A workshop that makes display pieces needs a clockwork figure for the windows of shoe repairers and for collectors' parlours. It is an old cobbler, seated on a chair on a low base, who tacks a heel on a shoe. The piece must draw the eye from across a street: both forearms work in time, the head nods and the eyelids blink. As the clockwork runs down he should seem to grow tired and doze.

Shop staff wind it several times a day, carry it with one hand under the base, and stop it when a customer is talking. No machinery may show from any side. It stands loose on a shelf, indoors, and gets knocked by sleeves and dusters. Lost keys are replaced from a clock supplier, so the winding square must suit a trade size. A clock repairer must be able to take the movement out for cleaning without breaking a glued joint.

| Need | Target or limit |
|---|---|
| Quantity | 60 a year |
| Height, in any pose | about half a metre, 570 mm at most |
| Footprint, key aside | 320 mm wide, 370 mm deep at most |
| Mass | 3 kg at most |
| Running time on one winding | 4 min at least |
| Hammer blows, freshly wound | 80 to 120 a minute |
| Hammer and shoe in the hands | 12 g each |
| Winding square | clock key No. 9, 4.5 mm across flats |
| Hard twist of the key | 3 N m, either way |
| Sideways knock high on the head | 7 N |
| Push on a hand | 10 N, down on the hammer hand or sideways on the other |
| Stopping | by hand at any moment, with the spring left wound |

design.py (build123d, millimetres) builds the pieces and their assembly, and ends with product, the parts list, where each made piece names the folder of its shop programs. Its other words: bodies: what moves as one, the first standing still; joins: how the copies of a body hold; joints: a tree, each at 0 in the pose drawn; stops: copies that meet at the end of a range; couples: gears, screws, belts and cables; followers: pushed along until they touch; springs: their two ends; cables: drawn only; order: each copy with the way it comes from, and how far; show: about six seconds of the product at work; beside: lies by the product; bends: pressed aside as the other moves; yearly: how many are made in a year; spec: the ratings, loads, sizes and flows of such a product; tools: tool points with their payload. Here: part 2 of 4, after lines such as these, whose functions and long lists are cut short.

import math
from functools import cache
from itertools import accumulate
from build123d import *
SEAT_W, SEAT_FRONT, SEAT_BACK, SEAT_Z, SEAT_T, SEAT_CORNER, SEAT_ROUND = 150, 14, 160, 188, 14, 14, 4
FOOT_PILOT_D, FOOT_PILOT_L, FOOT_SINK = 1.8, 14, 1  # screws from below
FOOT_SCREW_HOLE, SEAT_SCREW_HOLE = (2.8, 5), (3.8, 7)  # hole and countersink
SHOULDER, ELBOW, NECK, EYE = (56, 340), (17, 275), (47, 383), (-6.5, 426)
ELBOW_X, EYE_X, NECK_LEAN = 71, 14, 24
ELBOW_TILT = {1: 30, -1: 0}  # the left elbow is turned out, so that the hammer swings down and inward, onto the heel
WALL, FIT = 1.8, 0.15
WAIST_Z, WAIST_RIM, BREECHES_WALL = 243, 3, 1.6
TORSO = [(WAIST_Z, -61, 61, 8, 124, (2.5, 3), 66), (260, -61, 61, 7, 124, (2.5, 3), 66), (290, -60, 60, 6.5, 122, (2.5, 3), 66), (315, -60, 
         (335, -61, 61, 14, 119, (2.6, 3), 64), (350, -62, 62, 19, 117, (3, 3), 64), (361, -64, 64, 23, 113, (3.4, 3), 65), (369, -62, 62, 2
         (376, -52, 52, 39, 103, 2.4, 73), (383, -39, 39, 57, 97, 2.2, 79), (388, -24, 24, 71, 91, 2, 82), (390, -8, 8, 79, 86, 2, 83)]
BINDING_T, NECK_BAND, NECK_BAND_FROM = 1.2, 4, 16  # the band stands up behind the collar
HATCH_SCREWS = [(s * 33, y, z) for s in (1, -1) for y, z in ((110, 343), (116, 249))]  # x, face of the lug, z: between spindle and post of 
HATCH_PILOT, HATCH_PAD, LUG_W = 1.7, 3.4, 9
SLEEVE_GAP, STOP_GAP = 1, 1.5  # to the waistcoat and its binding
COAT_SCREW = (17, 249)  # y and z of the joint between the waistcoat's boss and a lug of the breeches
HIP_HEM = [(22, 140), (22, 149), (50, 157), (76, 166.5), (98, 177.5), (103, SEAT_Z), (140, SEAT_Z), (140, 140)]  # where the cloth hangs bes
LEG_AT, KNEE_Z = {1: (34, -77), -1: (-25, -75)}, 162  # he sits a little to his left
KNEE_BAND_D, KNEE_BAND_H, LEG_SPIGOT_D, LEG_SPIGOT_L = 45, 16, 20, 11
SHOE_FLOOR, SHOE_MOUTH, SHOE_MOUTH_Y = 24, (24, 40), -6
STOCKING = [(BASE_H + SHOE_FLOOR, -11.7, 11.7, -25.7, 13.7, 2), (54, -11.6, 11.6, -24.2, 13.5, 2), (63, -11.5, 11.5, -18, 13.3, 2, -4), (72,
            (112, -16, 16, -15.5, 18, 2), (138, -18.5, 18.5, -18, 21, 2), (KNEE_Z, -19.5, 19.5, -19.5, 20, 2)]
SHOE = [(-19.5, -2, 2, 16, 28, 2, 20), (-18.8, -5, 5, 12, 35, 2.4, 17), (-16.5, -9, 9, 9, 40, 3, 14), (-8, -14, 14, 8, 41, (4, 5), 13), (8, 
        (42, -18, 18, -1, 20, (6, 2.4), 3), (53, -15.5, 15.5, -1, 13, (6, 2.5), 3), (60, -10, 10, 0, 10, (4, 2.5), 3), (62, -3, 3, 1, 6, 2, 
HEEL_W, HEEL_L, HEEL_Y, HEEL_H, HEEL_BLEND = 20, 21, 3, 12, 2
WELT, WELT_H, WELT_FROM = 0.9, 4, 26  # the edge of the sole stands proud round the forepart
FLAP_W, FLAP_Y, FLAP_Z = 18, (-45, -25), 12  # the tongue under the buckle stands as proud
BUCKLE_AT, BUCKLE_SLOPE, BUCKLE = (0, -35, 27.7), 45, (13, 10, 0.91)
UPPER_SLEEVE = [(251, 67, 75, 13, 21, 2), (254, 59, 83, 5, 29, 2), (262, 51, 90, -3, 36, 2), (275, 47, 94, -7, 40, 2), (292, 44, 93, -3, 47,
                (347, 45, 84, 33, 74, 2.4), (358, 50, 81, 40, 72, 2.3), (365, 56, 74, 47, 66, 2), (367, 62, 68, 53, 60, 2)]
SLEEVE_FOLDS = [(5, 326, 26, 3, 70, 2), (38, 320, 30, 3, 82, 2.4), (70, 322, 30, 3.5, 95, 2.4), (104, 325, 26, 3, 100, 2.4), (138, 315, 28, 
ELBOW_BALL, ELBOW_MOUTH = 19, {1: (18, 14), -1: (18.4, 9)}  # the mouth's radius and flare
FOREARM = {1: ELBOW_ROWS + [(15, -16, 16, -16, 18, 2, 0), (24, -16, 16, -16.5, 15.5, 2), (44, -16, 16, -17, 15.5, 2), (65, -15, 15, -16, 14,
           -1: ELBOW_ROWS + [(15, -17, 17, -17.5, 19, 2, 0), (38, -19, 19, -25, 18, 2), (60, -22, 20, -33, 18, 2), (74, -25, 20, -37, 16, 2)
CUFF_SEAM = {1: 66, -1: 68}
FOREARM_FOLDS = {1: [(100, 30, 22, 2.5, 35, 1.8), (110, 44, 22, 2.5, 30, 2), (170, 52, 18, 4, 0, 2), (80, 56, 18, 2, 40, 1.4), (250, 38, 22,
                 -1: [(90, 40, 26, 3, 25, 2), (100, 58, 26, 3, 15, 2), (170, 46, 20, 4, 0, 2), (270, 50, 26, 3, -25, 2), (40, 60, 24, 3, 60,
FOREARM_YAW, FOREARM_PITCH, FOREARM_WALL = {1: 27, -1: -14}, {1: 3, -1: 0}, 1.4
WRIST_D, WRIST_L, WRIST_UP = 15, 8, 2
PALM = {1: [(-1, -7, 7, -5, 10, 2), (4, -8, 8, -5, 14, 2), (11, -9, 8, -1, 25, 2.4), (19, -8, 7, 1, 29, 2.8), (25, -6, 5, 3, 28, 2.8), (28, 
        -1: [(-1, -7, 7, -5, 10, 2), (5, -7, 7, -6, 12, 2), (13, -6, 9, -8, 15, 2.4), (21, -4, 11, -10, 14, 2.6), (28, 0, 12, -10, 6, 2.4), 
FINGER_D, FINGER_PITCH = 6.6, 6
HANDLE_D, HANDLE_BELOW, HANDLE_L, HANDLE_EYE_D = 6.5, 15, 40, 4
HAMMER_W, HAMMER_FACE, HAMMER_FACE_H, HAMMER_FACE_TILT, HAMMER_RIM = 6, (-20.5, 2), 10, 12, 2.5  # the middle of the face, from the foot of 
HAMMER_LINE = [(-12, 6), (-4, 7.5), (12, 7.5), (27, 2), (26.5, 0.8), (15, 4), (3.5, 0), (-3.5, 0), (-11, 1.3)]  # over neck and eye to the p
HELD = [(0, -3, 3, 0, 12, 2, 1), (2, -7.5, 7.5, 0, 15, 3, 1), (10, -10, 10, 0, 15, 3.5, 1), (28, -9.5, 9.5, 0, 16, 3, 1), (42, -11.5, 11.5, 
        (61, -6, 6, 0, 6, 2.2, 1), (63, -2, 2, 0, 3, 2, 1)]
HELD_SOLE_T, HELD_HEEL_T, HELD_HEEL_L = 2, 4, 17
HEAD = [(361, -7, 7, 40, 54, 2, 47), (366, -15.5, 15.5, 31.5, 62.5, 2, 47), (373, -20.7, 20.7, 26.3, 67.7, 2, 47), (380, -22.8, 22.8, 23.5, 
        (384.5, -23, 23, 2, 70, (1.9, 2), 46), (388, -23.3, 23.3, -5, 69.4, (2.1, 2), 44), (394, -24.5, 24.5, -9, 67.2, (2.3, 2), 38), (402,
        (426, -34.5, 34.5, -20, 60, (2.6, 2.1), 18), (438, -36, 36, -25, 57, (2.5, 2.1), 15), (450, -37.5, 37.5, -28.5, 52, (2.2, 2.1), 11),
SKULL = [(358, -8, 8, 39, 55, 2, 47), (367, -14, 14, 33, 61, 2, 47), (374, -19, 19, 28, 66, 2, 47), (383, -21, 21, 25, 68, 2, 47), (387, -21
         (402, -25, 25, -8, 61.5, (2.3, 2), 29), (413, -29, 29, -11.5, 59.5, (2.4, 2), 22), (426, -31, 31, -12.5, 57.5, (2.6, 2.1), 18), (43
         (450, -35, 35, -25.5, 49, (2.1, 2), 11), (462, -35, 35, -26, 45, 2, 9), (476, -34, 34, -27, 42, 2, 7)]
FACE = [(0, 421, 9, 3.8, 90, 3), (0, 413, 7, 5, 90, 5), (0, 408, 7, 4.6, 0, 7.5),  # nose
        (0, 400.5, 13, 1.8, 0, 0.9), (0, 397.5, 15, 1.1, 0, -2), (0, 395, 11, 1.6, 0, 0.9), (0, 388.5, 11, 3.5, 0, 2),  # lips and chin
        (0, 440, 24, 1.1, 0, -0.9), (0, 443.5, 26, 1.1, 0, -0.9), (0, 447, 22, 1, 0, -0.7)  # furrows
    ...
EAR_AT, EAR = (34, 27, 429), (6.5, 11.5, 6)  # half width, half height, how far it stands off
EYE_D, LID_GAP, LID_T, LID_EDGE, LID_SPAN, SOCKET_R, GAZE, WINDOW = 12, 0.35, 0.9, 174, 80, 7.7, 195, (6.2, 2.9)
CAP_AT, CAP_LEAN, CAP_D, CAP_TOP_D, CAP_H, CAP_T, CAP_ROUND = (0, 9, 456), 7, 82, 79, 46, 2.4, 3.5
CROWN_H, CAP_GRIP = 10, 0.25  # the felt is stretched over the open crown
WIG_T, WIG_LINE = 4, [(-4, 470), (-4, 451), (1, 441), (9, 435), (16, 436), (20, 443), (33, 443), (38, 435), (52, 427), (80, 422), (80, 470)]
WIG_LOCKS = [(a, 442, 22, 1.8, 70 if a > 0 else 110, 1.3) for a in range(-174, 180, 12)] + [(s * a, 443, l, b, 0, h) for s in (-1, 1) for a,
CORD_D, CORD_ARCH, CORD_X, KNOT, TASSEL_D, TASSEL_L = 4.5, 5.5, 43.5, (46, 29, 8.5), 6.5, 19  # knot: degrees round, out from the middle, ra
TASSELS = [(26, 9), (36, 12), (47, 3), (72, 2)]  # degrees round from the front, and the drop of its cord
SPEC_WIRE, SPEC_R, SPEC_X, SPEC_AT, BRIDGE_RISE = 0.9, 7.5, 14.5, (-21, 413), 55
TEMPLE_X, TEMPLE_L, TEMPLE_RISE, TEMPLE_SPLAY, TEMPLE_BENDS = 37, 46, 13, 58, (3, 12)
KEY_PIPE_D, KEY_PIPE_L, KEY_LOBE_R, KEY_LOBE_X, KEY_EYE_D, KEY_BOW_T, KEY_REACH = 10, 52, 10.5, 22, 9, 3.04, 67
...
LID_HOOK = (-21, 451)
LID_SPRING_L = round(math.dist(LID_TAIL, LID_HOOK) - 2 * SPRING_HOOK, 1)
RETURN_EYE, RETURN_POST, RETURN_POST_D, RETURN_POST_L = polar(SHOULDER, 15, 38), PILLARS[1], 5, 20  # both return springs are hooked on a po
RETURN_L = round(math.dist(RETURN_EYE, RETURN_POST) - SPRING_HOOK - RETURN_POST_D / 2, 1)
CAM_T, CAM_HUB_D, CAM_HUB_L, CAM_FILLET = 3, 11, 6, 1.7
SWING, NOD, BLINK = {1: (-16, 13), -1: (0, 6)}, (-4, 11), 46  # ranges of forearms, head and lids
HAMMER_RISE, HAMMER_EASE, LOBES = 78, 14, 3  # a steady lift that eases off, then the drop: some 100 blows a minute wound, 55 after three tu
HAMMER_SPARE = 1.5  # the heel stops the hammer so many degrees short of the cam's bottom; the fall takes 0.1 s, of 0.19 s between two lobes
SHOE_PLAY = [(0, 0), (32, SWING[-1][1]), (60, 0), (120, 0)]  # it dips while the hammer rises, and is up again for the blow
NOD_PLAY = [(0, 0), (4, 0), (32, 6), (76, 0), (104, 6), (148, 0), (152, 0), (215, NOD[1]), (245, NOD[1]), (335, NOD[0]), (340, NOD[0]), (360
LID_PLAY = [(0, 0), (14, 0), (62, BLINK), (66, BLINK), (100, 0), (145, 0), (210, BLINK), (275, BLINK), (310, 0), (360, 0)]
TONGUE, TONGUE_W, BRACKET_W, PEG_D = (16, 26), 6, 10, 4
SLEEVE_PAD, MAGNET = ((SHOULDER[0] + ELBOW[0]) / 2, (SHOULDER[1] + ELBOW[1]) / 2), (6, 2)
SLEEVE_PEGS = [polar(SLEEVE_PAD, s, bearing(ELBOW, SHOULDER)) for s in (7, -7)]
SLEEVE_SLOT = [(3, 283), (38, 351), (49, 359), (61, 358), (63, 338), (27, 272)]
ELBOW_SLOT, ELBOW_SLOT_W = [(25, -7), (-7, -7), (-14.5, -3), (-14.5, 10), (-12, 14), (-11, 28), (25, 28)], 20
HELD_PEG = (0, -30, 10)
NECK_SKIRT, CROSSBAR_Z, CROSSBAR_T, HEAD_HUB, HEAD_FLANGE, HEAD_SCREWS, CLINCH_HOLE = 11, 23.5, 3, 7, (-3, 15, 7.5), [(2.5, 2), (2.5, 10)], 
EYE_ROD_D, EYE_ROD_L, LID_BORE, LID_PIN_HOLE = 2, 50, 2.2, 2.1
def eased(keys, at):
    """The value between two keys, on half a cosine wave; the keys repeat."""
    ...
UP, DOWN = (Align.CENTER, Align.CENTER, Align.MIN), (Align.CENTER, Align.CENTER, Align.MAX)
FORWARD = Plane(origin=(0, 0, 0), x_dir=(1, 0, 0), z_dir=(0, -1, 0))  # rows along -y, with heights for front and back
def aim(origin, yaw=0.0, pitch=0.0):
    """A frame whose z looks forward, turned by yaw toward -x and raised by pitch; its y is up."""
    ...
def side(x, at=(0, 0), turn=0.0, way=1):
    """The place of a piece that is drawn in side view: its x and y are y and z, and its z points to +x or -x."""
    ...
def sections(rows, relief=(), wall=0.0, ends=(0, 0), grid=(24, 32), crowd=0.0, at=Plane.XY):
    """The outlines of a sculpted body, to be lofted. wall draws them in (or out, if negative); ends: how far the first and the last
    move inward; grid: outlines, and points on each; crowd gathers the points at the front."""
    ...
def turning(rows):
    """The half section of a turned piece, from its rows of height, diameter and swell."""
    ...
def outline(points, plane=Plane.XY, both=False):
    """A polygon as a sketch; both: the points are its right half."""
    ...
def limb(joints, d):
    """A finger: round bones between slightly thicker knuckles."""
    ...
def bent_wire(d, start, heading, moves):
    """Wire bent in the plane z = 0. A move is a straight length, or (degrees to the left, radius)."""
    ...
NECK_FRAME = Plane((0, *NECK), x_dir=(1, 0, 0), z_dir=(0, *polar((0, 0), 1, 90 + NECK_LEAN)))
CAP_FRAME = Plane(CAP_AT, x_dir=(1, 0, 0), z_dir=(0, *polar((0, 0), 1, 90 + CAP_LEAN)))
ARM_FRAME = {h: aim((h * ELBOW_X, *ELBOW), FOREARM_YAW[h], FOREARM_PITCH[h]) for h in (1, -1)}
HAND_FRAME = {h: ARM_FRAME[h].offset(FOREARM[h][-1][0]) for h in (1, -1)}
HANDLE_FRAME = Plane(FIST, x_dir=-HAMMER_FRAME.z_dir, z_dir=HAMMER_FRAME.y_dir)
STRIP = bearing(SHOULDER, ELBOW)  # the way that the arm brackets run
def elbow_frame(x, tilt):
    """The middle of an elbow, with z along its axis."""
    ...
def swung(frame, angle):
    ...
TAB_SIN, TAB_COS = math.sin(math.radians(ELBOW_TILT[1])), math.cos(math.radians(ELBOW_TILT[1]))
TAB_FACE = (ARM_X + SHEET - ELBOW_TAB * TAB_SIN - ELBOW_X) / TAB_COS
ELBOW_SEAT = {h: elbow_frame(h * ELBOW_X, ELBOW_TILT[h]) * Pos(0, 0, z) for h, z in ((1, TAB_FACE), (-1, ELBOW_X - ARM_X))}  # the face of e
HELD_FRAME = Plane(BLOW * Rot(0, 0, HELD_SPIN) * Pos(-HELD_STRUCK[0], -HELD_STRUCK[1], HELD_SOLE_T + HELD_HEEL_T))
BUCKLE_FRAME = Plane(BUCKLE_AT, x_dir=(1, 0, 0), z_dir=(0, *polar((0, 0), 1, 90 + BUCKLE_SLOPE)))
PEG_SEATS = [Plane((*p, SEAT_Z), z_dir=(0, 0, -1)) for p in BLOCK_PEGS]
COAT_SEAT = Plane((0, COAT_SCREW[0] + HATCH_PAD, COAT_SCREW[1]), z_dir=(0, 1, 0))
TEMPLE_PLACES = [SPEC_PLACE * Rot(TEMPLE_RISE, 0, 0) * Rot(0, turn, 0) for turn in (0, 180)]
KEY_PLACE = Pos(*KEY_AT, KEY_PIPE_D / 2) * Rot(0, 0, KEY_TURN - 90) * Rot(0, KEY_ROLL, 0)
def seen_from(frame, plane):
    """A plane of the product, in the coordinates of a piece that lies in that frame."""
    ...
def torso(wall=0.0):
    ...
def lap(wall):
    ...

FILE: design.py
def make_breeches():
    with BuildPart() as breeches:
        add(lap(0))
        with BuildPart(mode=Mode.SUBTRACT):
            add(lap(BREECHES_WALL))
            with Locations(*[(x, y, WAIST_Z) for x, y, _ in HATCH_SCREWS[1::2]]):  # the roots of the lugs
                Box(LUG_W, 40, 4, align=DOWN, mode=Mode.SUBTRACT)
        extrude(outline(HIP_HEM, Plane.YZ), 100, both=True, mode=Mode.SUBTRACT)
        extrude(sections(TORSO, (), WAIST_RIM)[0], 6, both=True, mode=Mode.SUBTRACT)
        with Locations(*[(*p, KNEE_Z) for p in LEG_AT.values()]):
            Cylinder(KNEE_BAND_D / 2, KNEE_BAND_H, align=UP)
            Hole(LEG_SPIGOT_D / 2 + FIT, LEG_SPIGOT_L + 1)
        with Locations(*[(*p, SEAT_Z) for p in SEAT_SCREWS]):
            Hole(2.1, 4)
        with Locations(*[(*p, BLOCK_Z) for p in BLOCK_PEGS]):
            add(revolve(turning([(-1, BLOCK_PEG_D - FIT), (BLOCK_PEG_H - 1, BLOCK_PEG_D - FIT), (BLOCK_PEG_H, BLOCK_PEG_D - 2)]), Axis.Z, mode=Mode.PRIVATE))
        with Locations(*PEG_SEATS):
            CounterSinkHole(FOOT_SCREW_HOLE[0] / 2, FOOT_SCREW_HOLE[1] / 2, 8, 90)
        for x, y, z in HATCH_SCREWS[1::2]:  # lugs for the hatches
            extrude(outline([(y, z + 4), (y - 6, z + 4), (y - 6, WAIST_Z - 4), (y + 4, WAIST_Z - 4), (y + 4, WAIST_Z - 1), (y, WAIST_Z - 1)], Plane.YZ.offset(x)), LUG_W / 2, both=True)
            with Locations(FORWARD.offset(-y) * Pos(x, z)):
                Hole(HATCH_PILOT / 2, 7)
        y, z = COAT_SCREW
        extrude(outline([(y, WAIST_Z - 1), (y, z + 4), (y + HATCH_PAD, z + 4), (y + HATCH_PAD, WAIST_Z - 4), (y - 10, WAIST_Z - 4), (y - 10, WAIST_Z - 1)], Plane.YZ), LUG_W / 2, both=True)
        with Locations(COAT_SEAT):
            Hole(1.4, HATCH_PAD + 1)
    return breeches.part


def make_stockinged_leg():
    with BuildPart() as leg:
        loft(sections(STOCKING))
        loft(sections(STOCKING[3:], (), WALL, (0, 4)), mode=Mode.SUBTRACT)
        with Locations((0, 0, KNEE_Z)):
            Cylinder(LEG_SPIGOT_D / 2, LEG_SPIGOT_L, align=UP)
            chamfer(leg.edges().group_by(Axis.Z)[-1], 0.6)
            Hole(LEG_SPIGOT_D / 2 - 2.4, LEG_SPIGOT_L + 1)
    return leg.part


def make_shoe():
    with BuildPart() as proud:
        with Locations((0, -WELT_FROM, -1)):
            Box(60, 60, WELT_H + 1, align=(Align.CENTER, Align.MAX, Align.MIN))
        with Locations((0, FLAP_Y[0], FLAP_Z)):
            Box(FLAP_W, FLAP_Y[1] - FLAP_Y[0], 40, align=(Align.CENTER, Align.MIN, Align.MIN))
        loft(sections(SHOE, (), -WELT, (-WELT, -WELT), (30, 40), at=FORWARD), mode=Mode.INTERSECT)
    with BuildPart() as shoe:
        loft(sections(SHOE, grid=(30, 40), at=FORWARD))
        with BuildSketch():
            with Locations((0, HEEL_Y)):
                RectangleRounded(HEEL_W, HEEL_L, 8)
        extrude(amount=HEEL_H)
        fillet(shoe.edges(Select.NEW), HEEL_BLEND)
        add(proud.part)
        split(bisect_by=Plane.XY)
        with BuildSketch(Plane.XY.offset(SHOE_FLOOR)):
            with Locations((0, SHOE_MOUTH_Y)):
                Ellipse(SHOE_MOUTH[0] / 2, SHOE_MOUTH[1] / 2)
        extrude(amount=30, mode=Mode.SUBTRACT)
        split(bisect_by=BUCKLE_FRAME, keep=Keep.BOTTOM)  # the flat of the latchet
    return shoe.part


def make_buckle():
    with BuildPart() as buckle:
        with BuildSketch():
            RectangleRounded(*BUCKLE[:2], 2)
            with GridLocations(5.6, 0, 2, 1):
                RectangleRounded(3.8, BUCKLE[1] - 3.6, 0.6, mode=Mode.SUBTRACT)
        extrude(amount=BUCKLE[2])
    return buckle.part


def upper_sleeve(hand):
    """Drawn as the left one, and mirrored for the right."""
    swing, (mouth, flare) = sum(SWING[hand]) / 2, ELBOW_MOUTH[hand]
    facing = swung(elbow_frame(ELBOW_X, ELBOW_TILT[hand]), swing) * aim((ELBOW_X, *ELBOW), hand * FOREARM_YAW[hand], FOREARM_PITCH[hand]).location
    wide = mouth + 45 * math.tan(math.radians(flare))
    with BuildPart() as pad:  # two pegs place it on the arm bracket, and a magnet holds it there
        extrude(Plane.YZ.offset(ARM_X + SHEET) * bar(*SLEEVE_PEGS, BRACKET_W - 3), 3.5, dir=(1, 0, 0))
        with Locations(*[side(ARM_X + SHEET, p) for p in SLEEVE_PEGS]):
            Cylinder(PEG_D / 2 - FIT, SHEET, align=DOWN)
        with Locations(side(ARM_X + SHEET, SLEEVE_PAD)):
            Cylinder(BRACKET_W / 2, 30, align=UP)
            Hole(MAGNET[0] / 2 + FIT, MAGNET[1])
        loft(sections(UPPER_SLEEVE, SLEEVE_FOLDS, WALL / 2, grid=(40, 48)), mode=Mode.INTERSECT)
    with BuildPart() as sleeve:
        loft(sections(UPPER_SLEEVE, SLEEVE_FOLDS, grid=(40, 48)))
        loft(sections(UPPER_SLEEVE[1:], SLEEVE_FOLDS, WALL, (1.5, WALL), (40, 48)), mode=Mode.SUBTRACT)
        add(pad.part)
        add(torso(-BINDING_T - SLEEVE_GAP), mode=Mode.SUBTRACT)
        with Locations(facing):
            Cone(mouth, wide, 45, align=UP, mode=Mode.SUBTRACT)
        with BuildSketch(Plane.YZ.offset(ELBOW_X - 3)):  # open toward the body
            with Locations(ELBOW):
                Circle(ELBOW_BALL + 1.2)
                add(outline([turned(p, swing - FOREARM_PITCH[hand]) for p in ((0, -mouth - 1), (0, 24), (-12, 22.5), (-36, wide), (-36, -wide))]))
            add(outline(SLEEVE_SLOT))
        extrude(amount=-45, mode=Mode.SUBTRACT)
        with Locations(side(ELBOW_X - 9, ELBOW)):  # a blunt edge toward the body
            Cylinder(ELBOW_BALL + 4, 30, align=DOWN, mode=Mode.SUBTRACT)
        if hand < 0:
            mirror(about=Plane.YZ, mode=Mode.REPLACE)
    return sleeve.part


def make_left_sleeve():
    return upper_sleeve(1)


def make_right_sleeve():
    return upper_sleeve(-1)


def forearm(hand):
    rows, length = FOREARM[hand], FOREARM[hand][-1][0]
    seat = seen_from(ARM_FRAME[hand], Plane(ELBOW_SEAT[hand]))
    tongue, folds = seat.offset(ELBOW_LEVER_Z + THIN / 2), FOREARM_FOLDS[hand] + [(0, CUFF_SEAM[hand], 500, 2.2, 0, -0.9)]
    with BuildPart() as arm:
        loft(sections(rows, folds, grid=(60, 36)))
        loft(sections(rows, folds, FOREARM_WALL, (FOREARM_WALL, FOREARM_WALL), (60, 36)), mode=Mode.SUBTRACT)
        with Locations((0, WRIST_UP, length)):
            Cylinder(WRIST_D / 2 + 1.4, WRIST_L, align=DOWN)
            Hole(WRIST_D / 2 + FIT, WRIST_L + 1)
        with BuildPart(mode=Mode.ADD):  # a rib that takes the tongue of the elbow lever
            extrude(outline([(-TONGUE[0], -25), (-TONGUE[0], 25), (-TONGUE[1], 25), (-TONGUE[1], -25)], tongue), THIN / 2 + 1.8, both=True)
            loft(sections(rows, folds, FOREARM_WALL / 2, (0.5, 0.5), (60, 36)), mode=Mode.INTERSECT)
        extrude(outline([(0, -TONGUE_W / 2 - FIT), (0, TONGUE_W / 2 + FIT), (-TONGUE[1] - 1, TONGUE_W / 2 + FIT), (-TONGUE[1] - 1, -TONGUE_W / 2 - FIT)], tongue),
                THIN / 2 + FIT, both=True, mode=Mode.SUBTRACT)
        extrude(outline(ELBOW_SLOT, seat), ELBOW_SLOT_W / 2, both=True, mode=Mode.SUBTRACT)
    return arm.part


def make_left_forearm():
    return forearm(1)


def make_right_forearm():
    return forearm(-1)


def palm(hand):
    with BuildPart() as body:
        loft(sections(PALM[hand], grid=(16, 24)))
        split(bisect_by=Plane.XY)
        with Locations((0, WRIST_UP)):
            Cylinder(WRIST_D / 2, WRIST_L, align=DOWN)
    return body.part


def make_left_hand():
    grip = seen_from(HAND_FRAME[1], HANDLE_FRAME)
    with BuildPart() as hand:
        add(palm(1))
        with Locations(*[grip.offset(FINGER_PITCH * (k - 1.5)) for k in range(4)]):
            Torus(HANDLE_D / 2 + FINGER_D / 2 - 0.3, FINGER_D / 2 + 0.1)
        add(limb([grip.from_local_coords(p) for p in ((13, 3, 0), (9, 8, 9), (1, 8, 13))], FINGER_D + 0.6))  # thumb
        with Locations(grip):
            Hole(HANDLE_D / 2 + FIT, 25)
    return hand.part


def held_last(grow=0.0, frame=Plane.XY):
    with BuildPart() as last:
        loft(sections([(*r[:3], -r[4], *r[4:6], 0) for r in HELD], (), -grow, (-grow, -grow), (20, 32), at=Plane(frame.location * FORWARD.location)))
        split(bisect_by=frame.offset(-grow * 10))
    return last.part


def make_right_hand():
    shoe = seen_from(HAND_FRAME[-1], HELD_FRAME)
    with BuildPart() as hand:
        add(palm(-1))
        for k in range(4):
            add(limb([shoe.from_local_coords((x, -15 - FINGER_PITCH * k, z)) for x, z in ((2, 22), (11, 17), (12, 6))], FINGER_D))
        add(limb([shoe.from_local_coords(p) for p in ((-4, -7, 23), (4, -4, 18), (9, -5, 11))], FINGER_D + 0.6))  # thumb
        add(held_last(FIT, shoe), mode=Mode.SUBTRACT)
        with Locations(shoe * Pos(*HELD_PEG)):  # a peg into the shoe
            Cylinder(2, 9, align=UP)
    return hand.part


def make_held_upper():
    with BuildPart() as upper:
        add(held_last())
        with BuildSketch(Plane.XY.offset(2)):
            with Locations((0, -13)):
                SlotOverall(20, 12, rotation=90)
        extrude(amount=20, mode=Mode.SUBTRACT)
        with Locations(Pos(*HELD_PEG[:2], HELD_PEG[2] - 0.5)):
            Cylinder(2 + FIT, 12, align=UP, mode=Mode.SUBTRACT)
    return upper.part


def sole_outline():
    with BuildSketch() as shape:
        with BuildLine():
            ThreePointArc((0, 0), (7.5, -3), (10.5, -10.5))
            ThreePointArc((10.5, -10.5), (10.2, -22), (11.5, -37))
            ThreePointArc((11.5, -37), (11.8, -48), (9, -58))
            TangentArc((0, -64), (9, -58), tangent=(1, 0))
            Line((0, -64), (0, 0))
        make_face()
        mirror(about=Plane.YZ)
    return shape.sketch


def make_held_sole():
    with BuildPart() as sole:
        extrude(sole_outline(), HELD_SOLE_T, dir=(0, 0, 1))
    return sole.part


def make_held_heel():
    with BuildPart() as heel:
        extrude(sole_outline(), HELD_HEEL_T, dir=(0, 0, 1))
        split(bisect_by=Plane((0, -HELD_HEEL_L, 0), z_dir=(0, 1, 0)))
    return heel.part


def make_hammer_handle():
    with BuildPart() as handle:
        revolve(turning([(-HANDLE_BELOW, HANDLE_D - 1.5), (1 - HANDLE_BELOW, HANDLE_D), (14, HANDLE_D), (HANDLE_L, HANDLE_D - 0.5), (HANDLE_L, HANDLE_EYE_D - 0.08),
                         (HANDLE_L + 6.5, HANDLE_EYE_D - 0.08), (HANDLE_L + 7, HANDLE_EYE_D - 1)]), Axis.Z)
    return handle.part


def hammer_outline():
    p, (top, low) = HAMMER_LINE, [polar(HAMMER_FACE, s * HAMMER_FACE_H / 2, 90 + HAMMER_FACE_TILT) for s in (1, -1)]
    rim = [polar(corner, HAMMER_RIM, HAMMER_FACE_TILT) for corner in (top, low)]
    with BuildSketch() as shape:
        with BuildLine():
            Polyline(rim[1], low, top, rim[0])
            for arc in ((rim[0], *p[:2]), p[1:4], p[4:7], (*p[7:], rim[1])):
                ThreePointArc(*arc)
            Line(p[3], p[4])
            Line(p[6], p[7])
        make_face()
    return shape.sketch


def make_hammer_head():
    with BuildPart() as head:
        extrude(hammer_outline(), HAMMER_W / 2, both=True)
        with Locations(Plane.XZ):
            Hole(HANDLE_EYE_D / 2, 10)
    return head.part


@cache
def head_skin():
    with BuildPart() as skin:
        loft(sections(HEAD, FACE, grid=(110, 96), crowd=0.72))
    return skin.part


def ear(hand):
    w, h, off = EAR
    frame = Plane((hand * EAR_AT[0], *EAR_AT[1:]), x_dir=(-hand * 0.3, -1, 0), z_dir=(hand, -0.3, 0)) * Rot(0, 0, -hand * 12)
    with BuildPart() as shell:
        loft(sections([(z, -w * f, w * f, -h * f, h * f, 2) for z, f in ((-4, 0.7), (1, 0.8), (off - 2, 1), (off - 0.6, 0.95), (off, 0.8))], grid=(8, 16), at=Plane(frame)))
        loft(sections([(z, -w * f, w * f, -h * f, h * f, 2) for z, f in ((off - 3, 0.25), (off - 2, 0.5), (off + 1, 0.72))], grid=(5, 16), at=Plane(frame)), mode=Mode.SUBTRACT)
    return shell.part


def cap_inside(z):
    return CAP_D - 2 * CAP_T - (CAP_D - CAP_TOP_D) * z / CAP_H


def make_head():
    with BuildPart() as head:
        add(head_skin())
        split(bisect_by=CAP_FRAME, keep=Keep.BOTTOM)
        split(bisect_by=NECK_FRAME.offset(-NECK_SKIRT))
        with Locations(CAP_FRAME):  # the open crown that the cap sits on
            Cone(cap_inside(0) / 2 + CAP_GRIP, cap_inside(CROWN_H) / 2 + CAP_GRIP, CROWN_H, align=UP)
        add([ear(1), ear(-1)])
        with BuildPart(mode=Mode.SUBTRACT):
            loft(sections(SKULL, grid=(36, 40)))
            with Locations(NECK_FRAME.offset(CROSSBAR_Z) * Pos(0, HEAD_FLANGE[0])):  # crossbar
                Box(90, 40, CROSSBAR_T, align=(Align.CENTER, Align.MIN, Align.MIN), mode=Mode.SUBTRACT)
            with Locations(*[(hand * (EYE_ROD_L / 2 + 3), EYE[0] - 4, EYE[1]) for hand in (1, -1)]):  # seats of the eye rod
                Box(12, 14, 7, mode=Mode.SUBTRACT)
        with BuildSketch(Plane.YZ.offset(LID_CORD_X)):  # an eye for the lid spring
            add(bar(LID_HOOK, polar(LID_HOOK, 3.5, 180), 6))
            with Locations(LID_HOOK):
                Circle(1, mode=Mode.SUBTRACT)
        extrude(amount=0.8, both=True)
        with BuildSketch(Plane.YZ):
            with Locations(polar(EYE, 5, 0)):
                SlotCenterToCenter(10, EYE_ROD_D + FIT)
        extrude(amount=EYE_ROD_L / 2 + 0.2, both=True, mode=Mode.SUBTRACT)
        with Locations(side(0, EYE)):
            Cylinder(4.5, 2 * EYE_X, mode=Mode.SUBTRACT)
        for hand in (1, -1):
            with Locations(side(hand * EYE_X, EYE)):
                Sphere(SOCKET_R, mode=Mode.SUBTRACT)
            with BuildSketch(aim((hand * EYE_X, *EYE), 0, 180 - GAZE)):
                Ellipse(*WINDOW)
            extrude(amount=16, mode=Mode.SUBTRACT)
        with Locations(*[NECK_FRAME.offset(CROSSBAR_Z) * Pos(*p) for p in HEAD_SCREWS]):
            Hole(1.7, CROSSBAR_T + 1)
        with Locations(*[place * Pos(TEMPLE_X, TEMPLE_L - 5) * Rot(90, 0, 0) for place in TEMPLE_PLACES]):  # for the spectacles
            Hole(SPEC_WIRE / 2 + FIT, 5.5)
    return head.part


def make_wig():
    with BuildPart() as wig:
        loft(sections(HEAD[-5:], WIG_LOCKS, -WIG_T, grid=(14, 150)))
        loft(sections(HEAD, (), -0.2, (-0.2, -0.2), (60, 96), 0.72), mode=Mode.SUBTRACT)
        extrude(outline(WIG_LINE, Plane.YZ), 60, both=True, mode=Mode.INTERSECT)
        split(bisect_by=CAP_FRAME.offset(-0.2), keep=Keep.BOTTOM)
    return wig.part


def make_cap():
    with BuildPart() as cap:
        Cone(CAP_D / 2, CAP_TOP_D / 2, CAP_H, align=UP)
        fillet(cap.edges().group_by(Axis.Z)[-1], CAP_ROUND)
        offset(amount=-CAP_T, openings=cap.faces().sort_by(Axis.Z)[0])
    return cap.part


def make_cap_cord():
    """A knot on top of the cap, from which four ends arch over the rim."""
    with BuildPart() as cord:
        with Locations((*polar((0, 0), KNOT[1], KNOT[0] - 90), CAP_H + 0.5)):
            Sphere(KNOT[2])
        split(bisect_by=Plane.XY.offset(CAP_H))
        with BuildSketch(Plane.XY.offset(CAP_H)):
            add(bar(polar((0, 0), KNOT[1] + 4, TASSELS[0][0] - 92), polar((0, 0), KNOT[1] + 4, TASSELS[-1][0] - 88), 9))
        extrude(amount=2)
        for turn, drop in TASSELS:
            with Locations(Rot(0, 0, turn - 90) * Rot(90, 0, 0)):
                add(bent_wire(CORD_D, (CORD_X - 2 * CORD_ARCH, CAP_H + 0.5), 90, [(-180, CORD_ARCH), drop]))
    return cord.part


def make_tassel():
    with BuildPart() as tassel:
        revolve(turning([(-TASSEL_L, TASSEL_D - 1), (1 - TASSEL_L, TASSEL_D), (-6, 3.4, 0.3), (-5, 3.4), (0, CORD_D, 0.9)]), Axis.Z)
    return tassel.part


def make_eye():
    with BuildPart() as eye:
        Sphere(EYE_D / 2)
        Hole(EYE_ROD_D / 2 + 0.03)
    return eye.part


def make_eyelids():
    """Both lids, their hub and the tail that the wire works."""
    inner = EYE_D / 2 + LID_GAP
    with BuildPart() as lids:
        with Locations((0, 0, EYE_X), (0, 0, -EYE_X)):
            Sphere(inner + LID_T, arc_size3=LID_SPAN, rotation=(0, 0, LID_EDGE - LID_SPAN), align=None)
        Cylinder(3.5, 2 * (EYE_X - EYE_D / 2) - 0.1)
        with Locations((0, 0, EYE_X), (0, 0, -EYE_X)):
            Sphere(inner, mode=Mode.SUBTRACT)
        Box(30, 30, 2 * (EYE_X + 5.5), mode=Mode.INTERSECT)
        with Locations((0, 0, EYE_X + 5), (0, 0, -EYE_X - 5)):
            Cylinder(4.2, 4, mode=Mode.SUBTRACT)
        extrude(Plane.XY.offset(LID_CORD_X - PULL_OFF) * bar((0, 0), less(LID_TAIL, EYE), 5.4), -4)
        with Locations(less(LID_TAIL, EYE)):
            Hole(LID_PIN_HOLE / 2)
        Hole(LID_BORE / 2)
    return lids.part


SPEC_RIM = (SPEC_WIRE, (SPEC_R, 0), 90, [(358, SPEC_R)])
SPEC_BRIDGE = (SPEC_WIRE, (SPEC_X - SPEC_R - SPEC_WIRE, -1), 90, [1, (180, SPEC_X - SPEC_R - SPEC_WIRE), 1])


def make_spectacle_rim():
    return bent_wire(*SPEC_RIM)


def make_spectacle_bridge():
    return bent_wire(*SPEC_BRIDGE)


TEMPLE_FROM, TEMPLE_LUG = SPEC_X + SPEC_R + SPEC_WIRE / 2, 2


def temple_moves():
    """Out from the rim, along the cheek, and straight back to the ear."""
    (first, second), s, c = TEMPLE_BENDS, math.sin(math.radians(TEMPLE_SPLAY)), math.cos(math.radians(TEMPLE_SPLAY))
    cheek = (TEMPLE_X - TEMPLE_FROM - TEMPLE_LUG - first * s - second * (1 - s)) / c
    return [TEMPLE_LUG, (TEMPLE_SPLAY, first), cheek, (90 - TEMPLE_SPLAY, second), TEMPLE_L - first * (1 - c) - cheek * s - second * c]


def make_spectacle_temple():
    return bent_wire(SPEC_WIRE, (TEMPLE_FROM, 0), 0, temple_moves())


def make_key_bow():
    with BuildPart() as bow:
        with BuildSketch() as shape:
            with BuildLine():
                top, low = polar((KEY_LOBE_X, 0), KEY_LOBE_R, 80), polar((KEY_LOBE_X, 0), KEY_LOBE_R, -90)
                Polyline((0, -7.5), (0, KEY_REACH - KEY_PIPE_L + KEY_SLOT), (KEY_PIPE_D / 2, KEY_REACH - KEY_PIPE_L + KEY_SLOT), (KEY_PIPE_D / 2, KEY_REACH - KEY_PIPE_L + 2))
                RadiusArc((KEY_PIPE_D / 2, KEY_REACH - KEY_PIPE_L + 2), top, -24)
                ThreePointArc(top, (KEY_LOBE_X + KEY_LOBE_R, 0), low)
                Line(low, (0, -7.5))
            make_face()
            with Locations((KEY_LOBE_X, 0)):
                Circle(KEY_EYE_D / 2, mode=Mode.SUBTRACT)
            mirror(about=Plane.YZ)
        extrude(amount=KEY_BOW_T / 2, both=True)
    return bow.part


def make_key_pipe():
    with BuildPart() as pipe:
        revolve(turning([(0, KEY_PIPE_D - 1), (0.5, KEY_PIPE_D), (KEY_PIPE_L - 0.5, KEY_PIPE_D), (KEY_PIPE_L, KEY_PIPE_D - 1)]), Axis.Z)
        with Locations((0, 0, KEY_RING)):
            Cylinder(KEY_PIPE_D, KEY_RING_W, mode=Mode.SUBTRACT)
            Cylinder(KEY_RING_D / 2, KEY_RING_W)
        Box(KEY_PIPE_D + 1, KEY_SLOT_W, KEY_SLOT, align=UP, mode=Mode.SUBTRACT)
        with Locations((0, 0, KEY_PIPE_L)):
            Box(KEY_SQUARE, KEY_SQUARE, KEY_SOCKET, align=DOWN, mode=Mode.SUBTRACT)
            Hole(KEY_PILOT[0] / 2, KEY_PILOT[1])
    return pipe.part


def make_ribbon():
    """Tied through an eye of the key and round its rim; the ends lie on the table."""
    eye = KEY_PLACE * Pos(-KEY_LOBE_X, 0)
    top, low, wide = KEY_BOW_T / 2 + RIBBON_T, 0.25 - eye.position.Z, KEY_LOBE_R - KEY_EYE_D / 2 + 1.5
    with BuildPart() as ribbon:
        for tail in RIBBON_TAILS:
            with BuildSketch():
                with BuildLine():
                    Spline(*tail)
                trace(line_width=RIBBON_W)
            extrude(amount=RIBBON_T, dir=(0, 0, 1))
        with BuildSketch(Plane(eye * Plane.YZ.location)):
            with Locations((wide / 2 - KEY_LOBE_R - RIBBON_T - 0.02, (top + low) / 2)):
                RectangleRounded(wide, top - low, 0.5)
                Rectangle(wide - 2 * RIBBON_T, top - low - 2 * RIBBON_T, mode=Mode.SUBTRACT)
        extrude(amount=1.8, both=True)
    return ribbon.part

# ---------------------------------------------------------------- movement
FOOT_Y = (PILLARS[2][0] + PILLARS[3][0]) / 2
FOOT_PLACES = [Pos(x, FOOT_Y, BLOCK_Z + BLOCK[2]) * Rot(0, 0, turn) for x, turn in ((LEFT_FACE, 0), (RIGHT_FACE, 180))]
BLOCK_SCREWS = [place * Pos(FOOT_HOLE, s * FOOT_PITCH / 2, THIN) for place in FOOT_PLACES for s in (1, -1)]

def make_seat_block():
    with BuildPart() as block:
        with BuildSketch(Plane.XY.offset(BLOCK_Z)):
            with Locations(BLOCK_AT):
                RectangleRounded(*BLOCK[:2], BLOCK_CORNER)
        extrude(amount=BLOCK[2])
        with Locations(*[p * Pos(0, 0, -THIN) for p in BLOCK_SCREWS]):
            Hole(BLOCK_PILOTS[0][0] / 2, BLOCK_PILOTS[0][1])
        with Locations(*[Plane((*p, BLOCK_Z), z_dir=(0, 0, -1)) for p in SEAT_SCREWS]):
            Hole(BLOCK_PILOTS[1][0] / 2, BLOCK_PILOTS[1][1])
        with Locations(*[seat.offset(-BREECHES_WALL) for seat in PEG_SEATS]):
            CounterBoreHole(FOOT_PILOT_D / 2, BLOCK_PEG_D / 2, BLOCK_PEG_H + 0.5, BLOCK_PEG_PILOT)
    return block.part


FOOT_UP, FOOT_L = PILLARS[2][1] - BLOCK_Z - BLOCK[2], PILLARS[3][0] - PILLARS[2][0] + 2 * FOOT_RIM


def make_movement_foot():
    with BuildPart() as foot:
        with BuildSketch(Plane.XZ) as section:
            Polygon((0, 0), (FOOT_FLANGE, 0), (FOOT_FLANGE, THIN), (THIN, THIN), (THIN, FOOT_UP + FOOT_RIM), (0, FOOT_UP + FOOT_RIM), align=None)
            fillet(section.vertices().sort_by_distance((THIN, THIN))[0], BEND_R)
            fillet(section.vertices().sort_by_distance((0, 0))[0], BEND_R + THIN)
        extrude(amount=FOOT_L / 2, both=True)
        with Locations(*[(FOOT_HOLE, s * FOOT_PITCH / 2, THIN) for s in (1, -1)]):
            Hole(1.7, THIN)
        with Locations(*[Plane.YZ * Pos(s * (FOOT_L / 2 - FOOT_RIM), FOOT_UP) for s in (1, -1)]):
            Hole(1.7, THIN)
    return foot.part


def plate_holes(hand):
    """Place, diameter and kind of each hole in a plate."""
    holes = [(p, PILLAR_SPIGOT, "ream") for p in PILLARS] + [(SHOULDER, BAR_D, "ream"), (STOP, STOP_D, "ream"), (BARREL, BACK_PIVOT if hand > 0 else WIND_PIVOT, "ream")]
    holes += [(SLOW, CAM_BORE, "ream"), (FAST, STOUT_BORE if hand > 0 else CAM_BORE, "ream")] + [(p, FINE_PIVOT, "ream") for p in (MIDDLE, FLY)]
    return holes + ([(NECK, 3.1, "drill")] if hand > 0 else [(CLICK, CLICK_BUSH, "ream"), (CLICK_SPRING, 2, "tap"), (STOP_SPRING, 2, "tap")])


PLATE_LEADS = [(p, PILLAR_SPIGOT) for p in PILLARS] + [(STOP, STOP_D)]  # chamfered on the inner face


def plate(hand):
    horn = [(NECK[0] + HORN_R, NECK[1] + HORN_R), (NECK[0] - HORN_R, NECK[1] + HORN_R)]  # it carries the neck pivot
    with BuildPart() as part:
        with BuildSketch() as shape:
            add(outline(PLATE[:4] + horn * (hand > 0) + PLATE[4:]))
            fillet(shape.vertices(), 5)
            for window in PLATE_WINDOWS:
                with BuildSketch(mode=Mode.SUBTRACT) as cut:
                    add(outline(window))
                    fillet(cut.vertices(), 2.5)
        extrude(amount=SHEET)
        for place, d, _ in plate_holes(hand):
            with Locations(place):
                Hole(d / 2)
        for place, d in PLATE_LEADS:
            with Locations(Plane((*place, SHEET * (hand < 0)), z_dir=(0, 0, -hand))):
                CounterSinkHole(d / 2, d / 2 + LEAD, SHEET, 90)
    return part.part


def make_left_plate():
    return plate(1)


def make_right_plate():
    return plate(-1)


def stepped(steps, lead=0.2, pointed=False):
    """The half section of a shaft from its steps (from, to, diameter), with a chamfer at each end or a point at the first. A gap between two steps is a taper."""
    rows = [p for a, b, d in steps for p in ((a, d), (b, d))]
    (z0, d0), (z1, d1) = rows[0], rows[-1]
    start = [(z0, POINT_D), (z0 + (d0 - POINT_D) / 2 / math.tan(math.radians(POINT_ANGLE)), d0)] if pointed else [(z0, d0 - 2 * lead), (z0 + lead, d0)]
    return turning([*start, *rows[1:-1], (z1 - lead, d1), (z1, d1 - 2 * lead)])


def make_pillar():
    spigot = PILLAR_SPIGOT - 0.04
    with BuildPart() as pillar:
        revolve(stepped([(-PILLAR_SPIGOT_L, 0, spigot), (0, PLATE_GAP, PILLAR_D), (PLATE_GAP, PLATE_GAP + PILLAR_SPIGOT_L, spigot)], 0.3), Axis.Z)
        with Locations((0, 0, -PILLAR_SPIGOT_L), (0, 0, PLATE_GAP + PILLAR_SPIGOT_L)):
            Hole(1.5, TAP_DEPTH)
    return pillar.part


def gear_outline(module, teeth, shift, top=1.0):
    """Involute teeth of 20 degrees, one of them on +x."""
    pressure, pitch = math.radians(20), module * teeth / 2
    base, tip, root = pitch * math.cos(pressure), pitch + module * (top + shift), pitch - module * (1.25 - shift)
    involute = lambda a: math.tan(a) - a
    half = lambda r: math.degrees((math.pi / 2 + 2 * shift * math.tan(pressure) - BACKLASH) / teeth + involute(pressure) - involute(math.acos(min(base / r, 1))))
    low, step = max(base, root), 360 / teeth
    with BuildSketch() as gear:
        with BuildLine():
            for k in range(teeth):
                at = lambda r, s: polar((0, 0), r, k * step + s * half(r))
                for s in (-1, 1):
                    ThreePointArc(at(low, s), at(0.6 * low + 0.4 * tip, s), at(tip, s))
                    if root < low:
                        Line(at(root, s), at(low, s))
                ThreePointArc(at(tip, -1), at(tip, 0), at(tip, 1))
                ThreePointArc(at(root, 1), polar((0, 0), root, (k + 0.5) * step), turned(at(root, -1), step))
        make_face()
    return gear.sketch


def make_barrel():
    with BuildPart() as barrel:
        extrude(Plane.XY.offset(BARREL_TO - BARREL_TEETH) * gear_outline(GREAT[0], GREAT[1], -GREAT[3]), BARREL_TEETH, dir=(0, 0, 1))
        with Locations((0, 0, BARREL_FROM)):
            Cylinder(BARREL_D / 2, BARREL_TO - BARREL_FROM, align=UP)
            Cylinder(BARREL_BORE / 2, BARREL_TO - BARREL_FROM - BARREL_FLOOR, align=UP, mode=Mode.SUBTRACT)
            Cylinder(LID_D / 2, BARREL_LID_T, align=UP, mode=Mode.SUBTRACT)
        Hole(CORE_JOURNAL / 2, 30)
        with Locations(Plane((0, BARREL_D / 2, HOOK_AT), z_dir=(0, 1, 0))):
            Hole(HOOKS["barrel"][0] / 2, 3)
    return barrel.part


def make_barrel_lid():
    with BuildPart() as lid:
        revolve(turning([(0, LID_D + 2 * PRESS), (BARREL_LID_T - 0.2, LID_D + 2 * PRESS), (BARREL_LID_T, LID_D - 0.2)]), Axis.Z)
        Hole(CORE_JOURNAL / 2)
    return lid.part


CORE = (BARREL_FROM + BARREL_LID_T + 0.1, BARREL_TO - BARREL_FLOOR - 0.1)
SQUARE_FROM, CROSS_PIN_AT = -SHEET - 0.1, RATCHET_X - INSIDE - RATCHET_PIN / 2 - 0.05
BARREL_ARBOR = [(SQUARE_END, SQUARE_FROM, 6), (SQUARE_FROM, SHAKE, WIND_PIVOT - PLAY), (SHAKE, CORE[0], CORE_JOURNAL - PLAY), (*CORE, CORE_D), (CORE[1], END, CORE_JOURNAL - PLAY),
                (END, PLATE_GAP + SHEET + 0.3, BACK_PIVOT - PLAY)]


def make_barrel_arbor():
    with BuildPart() as arbor:
        revolve(stepped(BARREL_ARBOR, 0.3), Axis.Z)
        with BuildSketch(Plane.XY.offset(SQUARE_END)):  # winding square, 4.5 across flats: clock key No. 9
            Rectangle(10, 10)
            Rectangle(SQUARE, SQUARE, mode=Mode.SUBTRACT)
        extrude(amount=SQUARE_FROM - SQUARE_END, mode=Mode.SUBTRACT)
        with Locations(Plane((0, 0, HOOK_AT), z_dir=(0, 1, 0))):
            Hole(HOOKS["arbor"][0] / 2, CORE_D)
        with Locations(Plane((0, 0, CROSS_PIN_AT), z_dir=(0, 1, 0))):
            Hole(RATCHET_PIN / 2, 5)
    return arbor.part


def make_mainspring():
    """Half wound, with an eye near each end."""
    first, last = (CORE_D + SPRING_T) / 2, (BARREL_BORE - SPRING_T) / 2
    step = (last - first) / (SPRING_HALF_TURNS - 1)
    with BuildPart() as spring:
        with BuildSketch():
            with BuildLine():
                for k in range(SPRING_HALF_TURNS):
                    x, up = -step * (k % 2), 1 - 2 * (k % 2)
                    for r in (first + k * step - SPRING_T / 2, first + k * step + SPRING_T / 2):
                        ThreePointArc((x - r, 0), (x, up * r), (x + r, 0))
                for x in (-first, last):
                    Line((x - SPRING_T / 2, 0), (x + SPRING_T / 2, 0))
            make_face()
        extrude(amount=SPRING_W / 2, both=True)
        for (_, _, neck, head), r, way, sag in ((HOOKS["arbor"], first, -1, 0.35), (HOOKS["barrel"], last, 1, 0.1)):
            with Locations(Rot(0, 0, way * math.degrees((head + EYE_PLAY - neck) / (2 * r + SPRING_T))) * Plane((0, r - sag, 0), z_dir=(0, 1, 0)).location):
                Hole((head + EYE_PLAY) / 2, SPRING_T + sag / 2)
    return spring.part


def spring_hook(name):
    """Its head keeps the mainspring's eye on."""
    d, length, neck, head = HOOKS[name]
    shank = d + PIN_GRIP
    with BuildPart() as hook:
        revolve(turning([(-length, shank - 2 * LEAD), (LEAD - length, shank), (0, shank), (0, neck), (HOOK_GAP, neck), (HOOK_GAP, head), (HOOK_GAP + 0.1, head),
                         (HOOK_GAP + 0.35, head - 1.4)]), Axis.Z)
    return hook.part


def make_arbor_hook():
    return spring_hook("arbor")


def make_spring_hook():
    return spring_hook("barrel")


def make_ratchet_wheel():
    with BuildPart() as ratchet:
        with BuildSketch():
            Polygon(*[polar((0, 0), r, 90 + 360 / RATCHET_TEETH * (k + part)) for k in range(RATCHET_TEETH) for r, part in ((RATCHET_ROOT, 0), (RATCHET_R, 0), (RATCHET_R, 0.12))], align=None)
            RectangleRounded(RATCHET_SQUARE, RATCHET_SQUARE, 0.5, mode=Mode.SUBTRACT)
        extrude(amount=RATCHET_T)
    return ratchet.part


def make_click():
    tip = less((BARREL[0] + 0.25, BARREL[1] + RATCHET_ROOT + 0.13), CLICK)
    with BuildPart() as click:
        with BuildSketch():
            Circle(CLICK_HUB)
            add(outline([tip, (tip[0], CLICK_BACK), (0, CLICK_BACK), (0, -2.5), (tip[0] + 5.5, tip[1] + 2)]))
            Circle(CLICK_BUSH / 2, mode=Mode.SUBTRACT)
        extrude(amount=RATCHET_T)
    return click.part


def make_click_bush():
    """Pressed through the plate from inside, and tapped for the screw that keeps the click on."""
    return bush([(-SHEET - 0.5, -SHEET, CLICK_BUSH + 2), (-SHEET, 0, CLICK_BUSH + PRESS), (0, RATCHET_T + 0.25, CLICK_BUSH - 0.2)], 3, 0.2)


WIRE_SPRING = ((WIRE_SPRING_TAIL, WIRE_SPRING_EYE), 180, [WIRE_SPRING_TAIL, (180, WIRE_SPRING_EYE), WIRE_SPRING_L])


def make_wire_spring():
    """It keeps the click down. Its hook is clamped under a washer, and its leg is set in beyond where it bears."""
    return bent_wire(CLICK_WIRE[0], *WIRE_SPRING)


def make_spring_seat():
    return plain_washer(*SPRING_SEAT)


def make_stop_spring():
    """It rubs on the stop rod, which so stays where it is put."""
    return bent_wire(STOP_WIRE[0], *WIRE_SPRING)


def notches(name):
    """Place along an arbor, and distance from its axis, of the flat under each set screw."""
    return [(x + way * (CAM_T + CAM_HUB_L) / 2 - INSIDE, (bore - PLAY) / 2 - NOTCH_DEPTH) for shaft, x, way, bore in CAMS.values() if shaft == name]


def arbor(name):
    (module, _, teeth, shift), start, stop = PINIONS[name]
    with BuildPart() as part:
        revolve(stepped(ARBORS[name], LEAD, True), Axis.Z)
        extrude(Plane.XY.offset(start) * gear_outline(module, teeth, shift, PINION_TOP), stop - start, dir=(0, 0, 1))
        for z, flat in notches(name):
            with Locations((flat, 0, z)):
                Box(2, 6, NOTCH_W, align=(Align.MIN, Align.CENTER, Align.CENTER), mode=Mode.SUBTRACT)
    return part.part


def make_slow_arbor():
    return arbor("slow")


def make_fast_arbor():
    return arbor("fast")


def make_middle_arbor():
    return arbor("middle")


def make_fly_arbor():
    return arbor("fly")


def crossings(name):
    """The five windows of a wheel."""
    module, teeth = WHEELS[name][0][:2]
    with BuildSketch() as windows:
        Circle(module * teeth / 2 - 3.2)
        Circle(5.5, mode=Mode.SUBTRACT)
        with PolarLocations(10, 5):
            Rectangle(20, 2.4, mode=Mode.SUBTRACT)
        fillet(windows.vertices(), 1)
    return windows.sketch


def wheel(name):
    (module, teeth, _, shift), _, thickness, bore = WHEELS[name]
    with BuildPart() as part:
        extrude(gear_outline(module, teeth, -shift), thickness, dir=(0, 0, 1))
        extrude(crossings(name), thickness, mode=Mode.SUBTRACT)
        with Locations(Plane((0, 0, thickness * (WHEEL_WAY[name] > 0)), z_dir=(0, 0, WHEEL_WAY[name]))):
            CounterSinkHole(bore / 2, bore / 2 + LEAD, thickness, 90)
    return part.part


def make_slow_wheel():
    return wheel("slow")


def make_fast_wheel():
    return wheel("fast")


def make_middle_wheel():
    return wheel("middle")


FLY_TROUGH = FLY_ARBOR_D / 2 + 0.03
FLY_SLOPE = ((FLY_TROUGH + FLY_T / 2) * math.cos(math.radians(FLY_FOLD)) - (FLY_BEND + FLY_T / 2) * (1 - math.cos(math.radians(FLY_FOLD)))) / math.sin(math.radians(FLY_FOLD))


def make_fly():
    """Two blades, with a trough between them for the arbor."""
    with BuildPart() as fly:
        with BuildSketch():
            with BuildLine():
                for off in (-FLY_T / 2, FLY_T / 2):
                    r = FLY_TROUGH + FLY_T / 2 - off
                    low = polar((0, 0), r, FLY_FOLD - 90)
                    high = polar(low, FLY_SLOPE, FLY_FOLD)
                    centre = polar(high, FLY_BEND + FLY_T / 2 + off, FLY_FOLD - 90)
                    TangentArc((0, -r), low, tangent=(1, 0))
                    Line(low, high)
                    TangentArc(high, (centre[0], off), tangent=polar((0, 0), 1, FLY_FOLD))
                    Line((centre[0], off), (FLY_R, off))
                Line((FLY_R, -FLY_T / 2), (FLY_R, FLY_T / 2))
                Line((0, -FLY_TROUGH), (0, -FLY_TROUGH - FLY_T))
            make_face()
            mirror(about=Plane.YZ)
        extrude(amount=FLY_W)
    return fly.part


STOP_ROD = [(STOP_NOSE - 5, STOP_NOSE - 1.1, 3), (STOP_NOSE - 1.1, STOP_NOSE, 2.3), (STOP_NOSE, 0, STOP_D - PLAY), (0, STOP_DISC[0], STOP_BODY), STOP_DISC,
            (STOP_DISC[1], PLATE_GAP - STOP_TRAVEL, STOP_BODY), (PLATE_GAP - STOP_TRAVEL, PLATE_GAP + 3, STOP_D - PLAY)]


def make_stop_rod():
    """Pushed in, its disc stands in the way of the fly."""
    with BuildPart() as rod:
        revolve(stepped(STOP_ROD, 0.3), Axis.Z)
    return rod.part


def make_stop_knob():
    with BuildPart() as knob:
        revolve(turning([(0, STOP_STEM_D), (STOP_STEM_L, STOP_STEM_D), (STOP_STEM_L, STOP_KNOB_D - 2), (STOP_STEM_L + 5, STOP_KNOB_D - 2, 1)]), Axis.Z)
        Hole(1.5, KNOB_TAP)
    return knob.part


# ---------------------------------------------------------------- cams and levers
def cam_points(centre, sense, nose, turn, angles):
    """The cam's edge, from the path of the follower's nose as the cam sees it."""
    path = lambda a: less(turned(turned(nose, turn(a), SHOULDER), -sense * a, centre), centre)
    return [polar(path(a), NOSE_R, bearing(path(a - 0.1), path(a + 0.1)) - sense * 90) for a in angles]


def smooth_cam_outline(centre, sense, nose, turn):
    with BuildSketch() as shape:
        with BuildLine():
            Spline(*cam_points(centre, sense, nose, turn, range(0, 360, 3)), periodic=True)
        make_face()
    return shape.sketch


def hammer_angle(a):
    """The elbow's angle so many degrees into the lift."""
    top, blow = SWING[1]
    return blow + HAMMER_SPARE - (blow + HAMMER_SPARE - top) * (a - max(0, a - HAMMER_RISE + HAMMER_EASE) ** 2 / (2 * HAMMER_EASE)) / (HAMMER_RISE - HAMMER_EASE / 2)


def hammer_cam_outline():
    start = hammer_angle(0) / (hammer_angle(1) - hammer_angle(0))
    lift = cam_points(FAST, 1, ARM_NOSE, lambda a: hammer_angle(a - start) / ARM_RATIO[1], [start + HAMMER_RISE * k / 19 for k in range(1, 20)])
    bottom = turned(ARM_NOSE, hammer_angle(0) / ARM_RATIO[1], SHOULDER)
    low, foot, drop = math.dist(bottom, FAST) - NOSE_R, bearing(FAST, bottom) - start + 3, bearing((0, 0), lift[-1]) + 360 / LOBES
    with BuildSketch() as shape:
        with BuildLine():
            for k in range(LOBES):
                at = lambda p: turned(p, 360 / LOBES * k)
                Spline(*map(at, [polar((0, 0), low, foot), *lift]))
                Line(at(turned(lift[-1], 360 / LOBES)), at(polar((0, 0), low, drop)))
                ThreePointArc(*[at(polar((0, 0), low, foot + (drop - foot) % 360 * f)) for f in (0, 0.5, 1)])
        make_face()
        fillet([min(shape.vertices(), key=lambda v: math.dist((v.X, v.Y), polar((0, 0), low, drop + 360 / LOBES * k))) for k in range(LOBES)], CAM_FILLET)
    return shape.sketch


CAM_OUTLINES = {"hammer": hammer_cam_outline,
                "shoe": lambda: smooth_cam_outline(FAST, 1, ARM_NOSE, lambda a: eased(SHOE_PLAY, a) / ARM_RATIO[-1]),
                "nod": lambda: smooth_cam_outline(SLOW, -1, NOD_NOSE, lambda a: eased(NOD_PLAY, a) / NOD_RATIO),
                "lid": lambda: smooth_cam_outline(SLOW, -1, LID_NOSE, lambda a: eased(LID_PLAY, a) / LID_RATIO)}
# Shaft, plane, side of the hub, bore
CAMS = {"hammer": ("fast", HAMMER_X - THIN / 2, -1, STOUT_BORE), "shoe": ("fast", SHOE_X + THIN / 2, -1, CAM_BORE),
        "nod": ("slow", NOD_X - THIN / 2, 1, CAM_BORE), "lid": ("slow", LID_X - THIN / 2, 1, CAM_BORE)}
SHAFTS = {"slow": SLOW, "fast": FAST, "middle": MIDDLE, "fly": FLY}
# Each pinion shows its wheel a gap; the notches of the fast arbor look to the front
ARBOR_TURN = {name: bearing(SHAFTS[name], mate) + 180 / PINIONS[name][0][2] + 180 * (name == "fast") for name, mate in zip(SHAFTS, (BARREL, SLOW, FAST, MIDDLE))}
SET_SCREW_AT = {name: Plane((0, 0, way * (CAM_T + CAM_HUB_L) / 2), z_dir=(*polar((0, 0), 1, ARBOR_TURN[shaft]), 0)) for name, (shaft, _, way, _) in CAMS.items()}


def cam(name):
    _, _, way, bore = CAMS[name]
    with BuildPart() as part:
        extrude(CAM_OUTLINES[name](), CAM_T / 2, both=True)
        with Locations((0, 0, way * CAM_HUB_L / 2)):
            Cylinder(CAM_HUB_D / 2, CAM_T + CAM_HUB_L)
        Hole(bore / 2, 10)
        with Locations(SET_SCREW_AT[name]):
            Cylinder(1.5, CAM_HUB_D, align=UP, mode=Mode.SUBTRACT)
    return part.part


def make_hammer_cam():
    return cam("hammer")


def make_shoe_cam():
    return cam("shoe")


def make_nod_cam():
    return cam("nod")


def make_lid_cam():
    return cam("lid")


def bar(a, b, width):
    """A strip with round ends, from a to b."""
    with BuildSketch() as shape:
        SlotCenterPoint(((a[0] + b[0]) / 2, (a[1] + b[1]) / 2), b, width)
    return shape.sketch


def lever(nose=None, toward=1, pin=None, spring=None):
    """A lever for the shoulder bar: a hooked finger that rides on a cam, an arm for a swivel, an eye for a spring. Those of the rockers have a D-hole."""
    keyed = not (nose and pin)
    with BuildPart() as part:
        with BuildSketch():
            Circle(ROCKER_HUB if keyed else LEVER_HUB)
            if nose:
                nose = less(nose, SHOULDER)
                knuckle = polar(nose, FINGER_L, bearing((0, 0), nose) - toward * 90)
                add([bar((0, 0), knuckle, LEVER_W), bar(knuckle, nose, 2 * NOSE_R)])
            eyes = [(less(p, SHOULDER), d) for p, d in ((pin, SWIVEL_HOLE), (spring, PIN_D)) if p]
            for eye, _ in eyes:
                add(bar((0, 0), eye, LEVER_W))
                with Locations(eye):
                    Circle(LEVER_EYE)
            for place, d in [((0, 0), ROCKER_SPIGOT if keyed else SLEEVE_SPIGOT), *eyes]:
                with Locations(place):
                    Circle(d / 2, mode=Mode.SUBTRACT)
            if keyed:
                with Locations((ROCKER_FLAT + SOLDER_GAP / 2, 0)):
                    Rectangle(1, ROCKER_SPIGOT - 2, align=(Align.MIN, Align.CENTER))
        extrude(amount=THIN)
    return part.part


def make_arm_follower():
    return lever(ARM_NOSE)


def make_shoulder_crank():
    return lever(pin=SHOULDER_PIN)


def make_nod_follower():
    return lever(NOD_NOSE, -1, NOD_PIN, RETURN_EYE)


def make_lid_follower():
    return lever(LID_NOSE, -1, LID_PIN, RETURN_EYE)


FACES, SPRING_XS = {1: LEFT_FACE, -1: RIGHT_FACE}, (NOD_X - THIN / 2, LID_X - THIN / 2)
POST_STEPS = [(-8, -1.1, 3), (-1.1, 0, 2.3), (0, RETURN_POST_L, RETURN_POST_D)]
POST_GROOVES, POST_GROOVE, POST_SLOT = [x - LEFT_FACE - WASHER_T for x in SPRING_XS], (1.6, 2.6), (0.8, 1.2)


def make_spring_post():
    """It takes the place of a pillar screw, and has a groove for each spring's hook."""
    with BuildPart() as post:
        revolve(stepped(POST_STEPS, LEAD), Axis.Z)
        with Locations(*[(0, 0, z) for z in POST_GROOVES]):
            Cylinder(RETURN_POST_D, POST_GROOVE[0], mode=Mode.SUBTRACT)
            Cylinder(POST_GROOVE[1] / 2, POST_GROOVE[0])
        with Locations((0, 0, RETURN_POST_L)):
            Box(2 * RETURN_POST_D, *POST_SLOT, align=DOWN, mode=Mode.SUBTRACT)
    return post.part


def coil(name, length):
    wire, outer, _ = COILS[name]
    with BuildPart() as spring:
        Cylinder(outer / 2, length, align=UP)
        Hole(outer / 2 - wire)
    return spring.part


def make_return_spring():
    return coil("return", RETURN_L)


def make_lid_spring():
    return coil("lid", LID_SPRING_L)


def bush(steps, bore, lead=0.3):
    with BuildPart() as part:
        revolve(stepped(steps, lead), Axis.Z)
        Hole(bore / 2, 100)
    return part.part


ROCKER_L = {1: CRANK_X - HAMMER_X, -1: CRANK_X + SHOE_X}


def rocker_steps(hand):
    spigot, length = ROCKER_SPIGOT - SOLDER_GAP, ROCKER_L[hand]
    return [(-SPIGOT_L, 0, spigot), (0, length, ROCKER_D), (length, length + CRANK_SPIGOT_L, spigot)]


def rocker_tube(hand):
    with BuildPart() as tube:
        add(bush(rocker_steps(hand), BAR_D))
        for start, end, _ in rocker_steps(hand)[::2]:
            with Locations((ROCKER_FLAT, 0, start)):
                Box(2, ROCKER_D, end - start, align=(Align.MIN, Align.CENTER, Align.MIN), mode=Mode.SUBTRACT)
    return tube.part


def make_hammer_rocker():
    return rocker_tube(1)


def make_shoe_rocker():
    return rocker_tube(-1)


def make_follower_bush():
    return bush([(-SPIGOT_L, 0, SLEEVE_SPIGOT - SOLDER_GAP), (0, FOLLOWER_BUSH_L - SPIGOT_L, SLEEVE_D)], BAR_D)


def pivot_bush(shoulder):
    return bush([(-SPIGOT_L, 0, BUSH_SPIGOT - SOLDER_GAP), (0, shoulder - SPIGOT_L - FLOAT - 0.05, BUSH_D)], BUSH_BORE + BUSH_PLAY)


def make_neck_bush():
    return pivot_bush(10)


def make_elbow_bush():
    return pivot_bush(6)


def make_shoulder_bar():
    with BuildPart() as part:
        revolve(stepped([(-ARM_X, ARM_X, BAR_D - PLAY)], 0.3), Axis.Z)
        with Locations((0, 0, -ARM_X), (0, 0, ARM_X)):
            Hole(1.5, TAP_DEPTH)
    return part.part


BRACKET_HOLES, ELBOW_HOLE = [(STAY, 3.4), (SHOULDER, 3.2), *[(p, PEG_D) for p in SLEEVE_PEGS]], 3.1
BEND_SETBACK = (BRACKET_BEND + SHEET) * math.tan(math.radians(ELBOW_TILT[1] / 2))
BEND_START = polar(ELBOW, TAB_FACE * TAB_SIN - ELBOW_TAB * TAB_COS - BEND_SETBACK, STRIP)
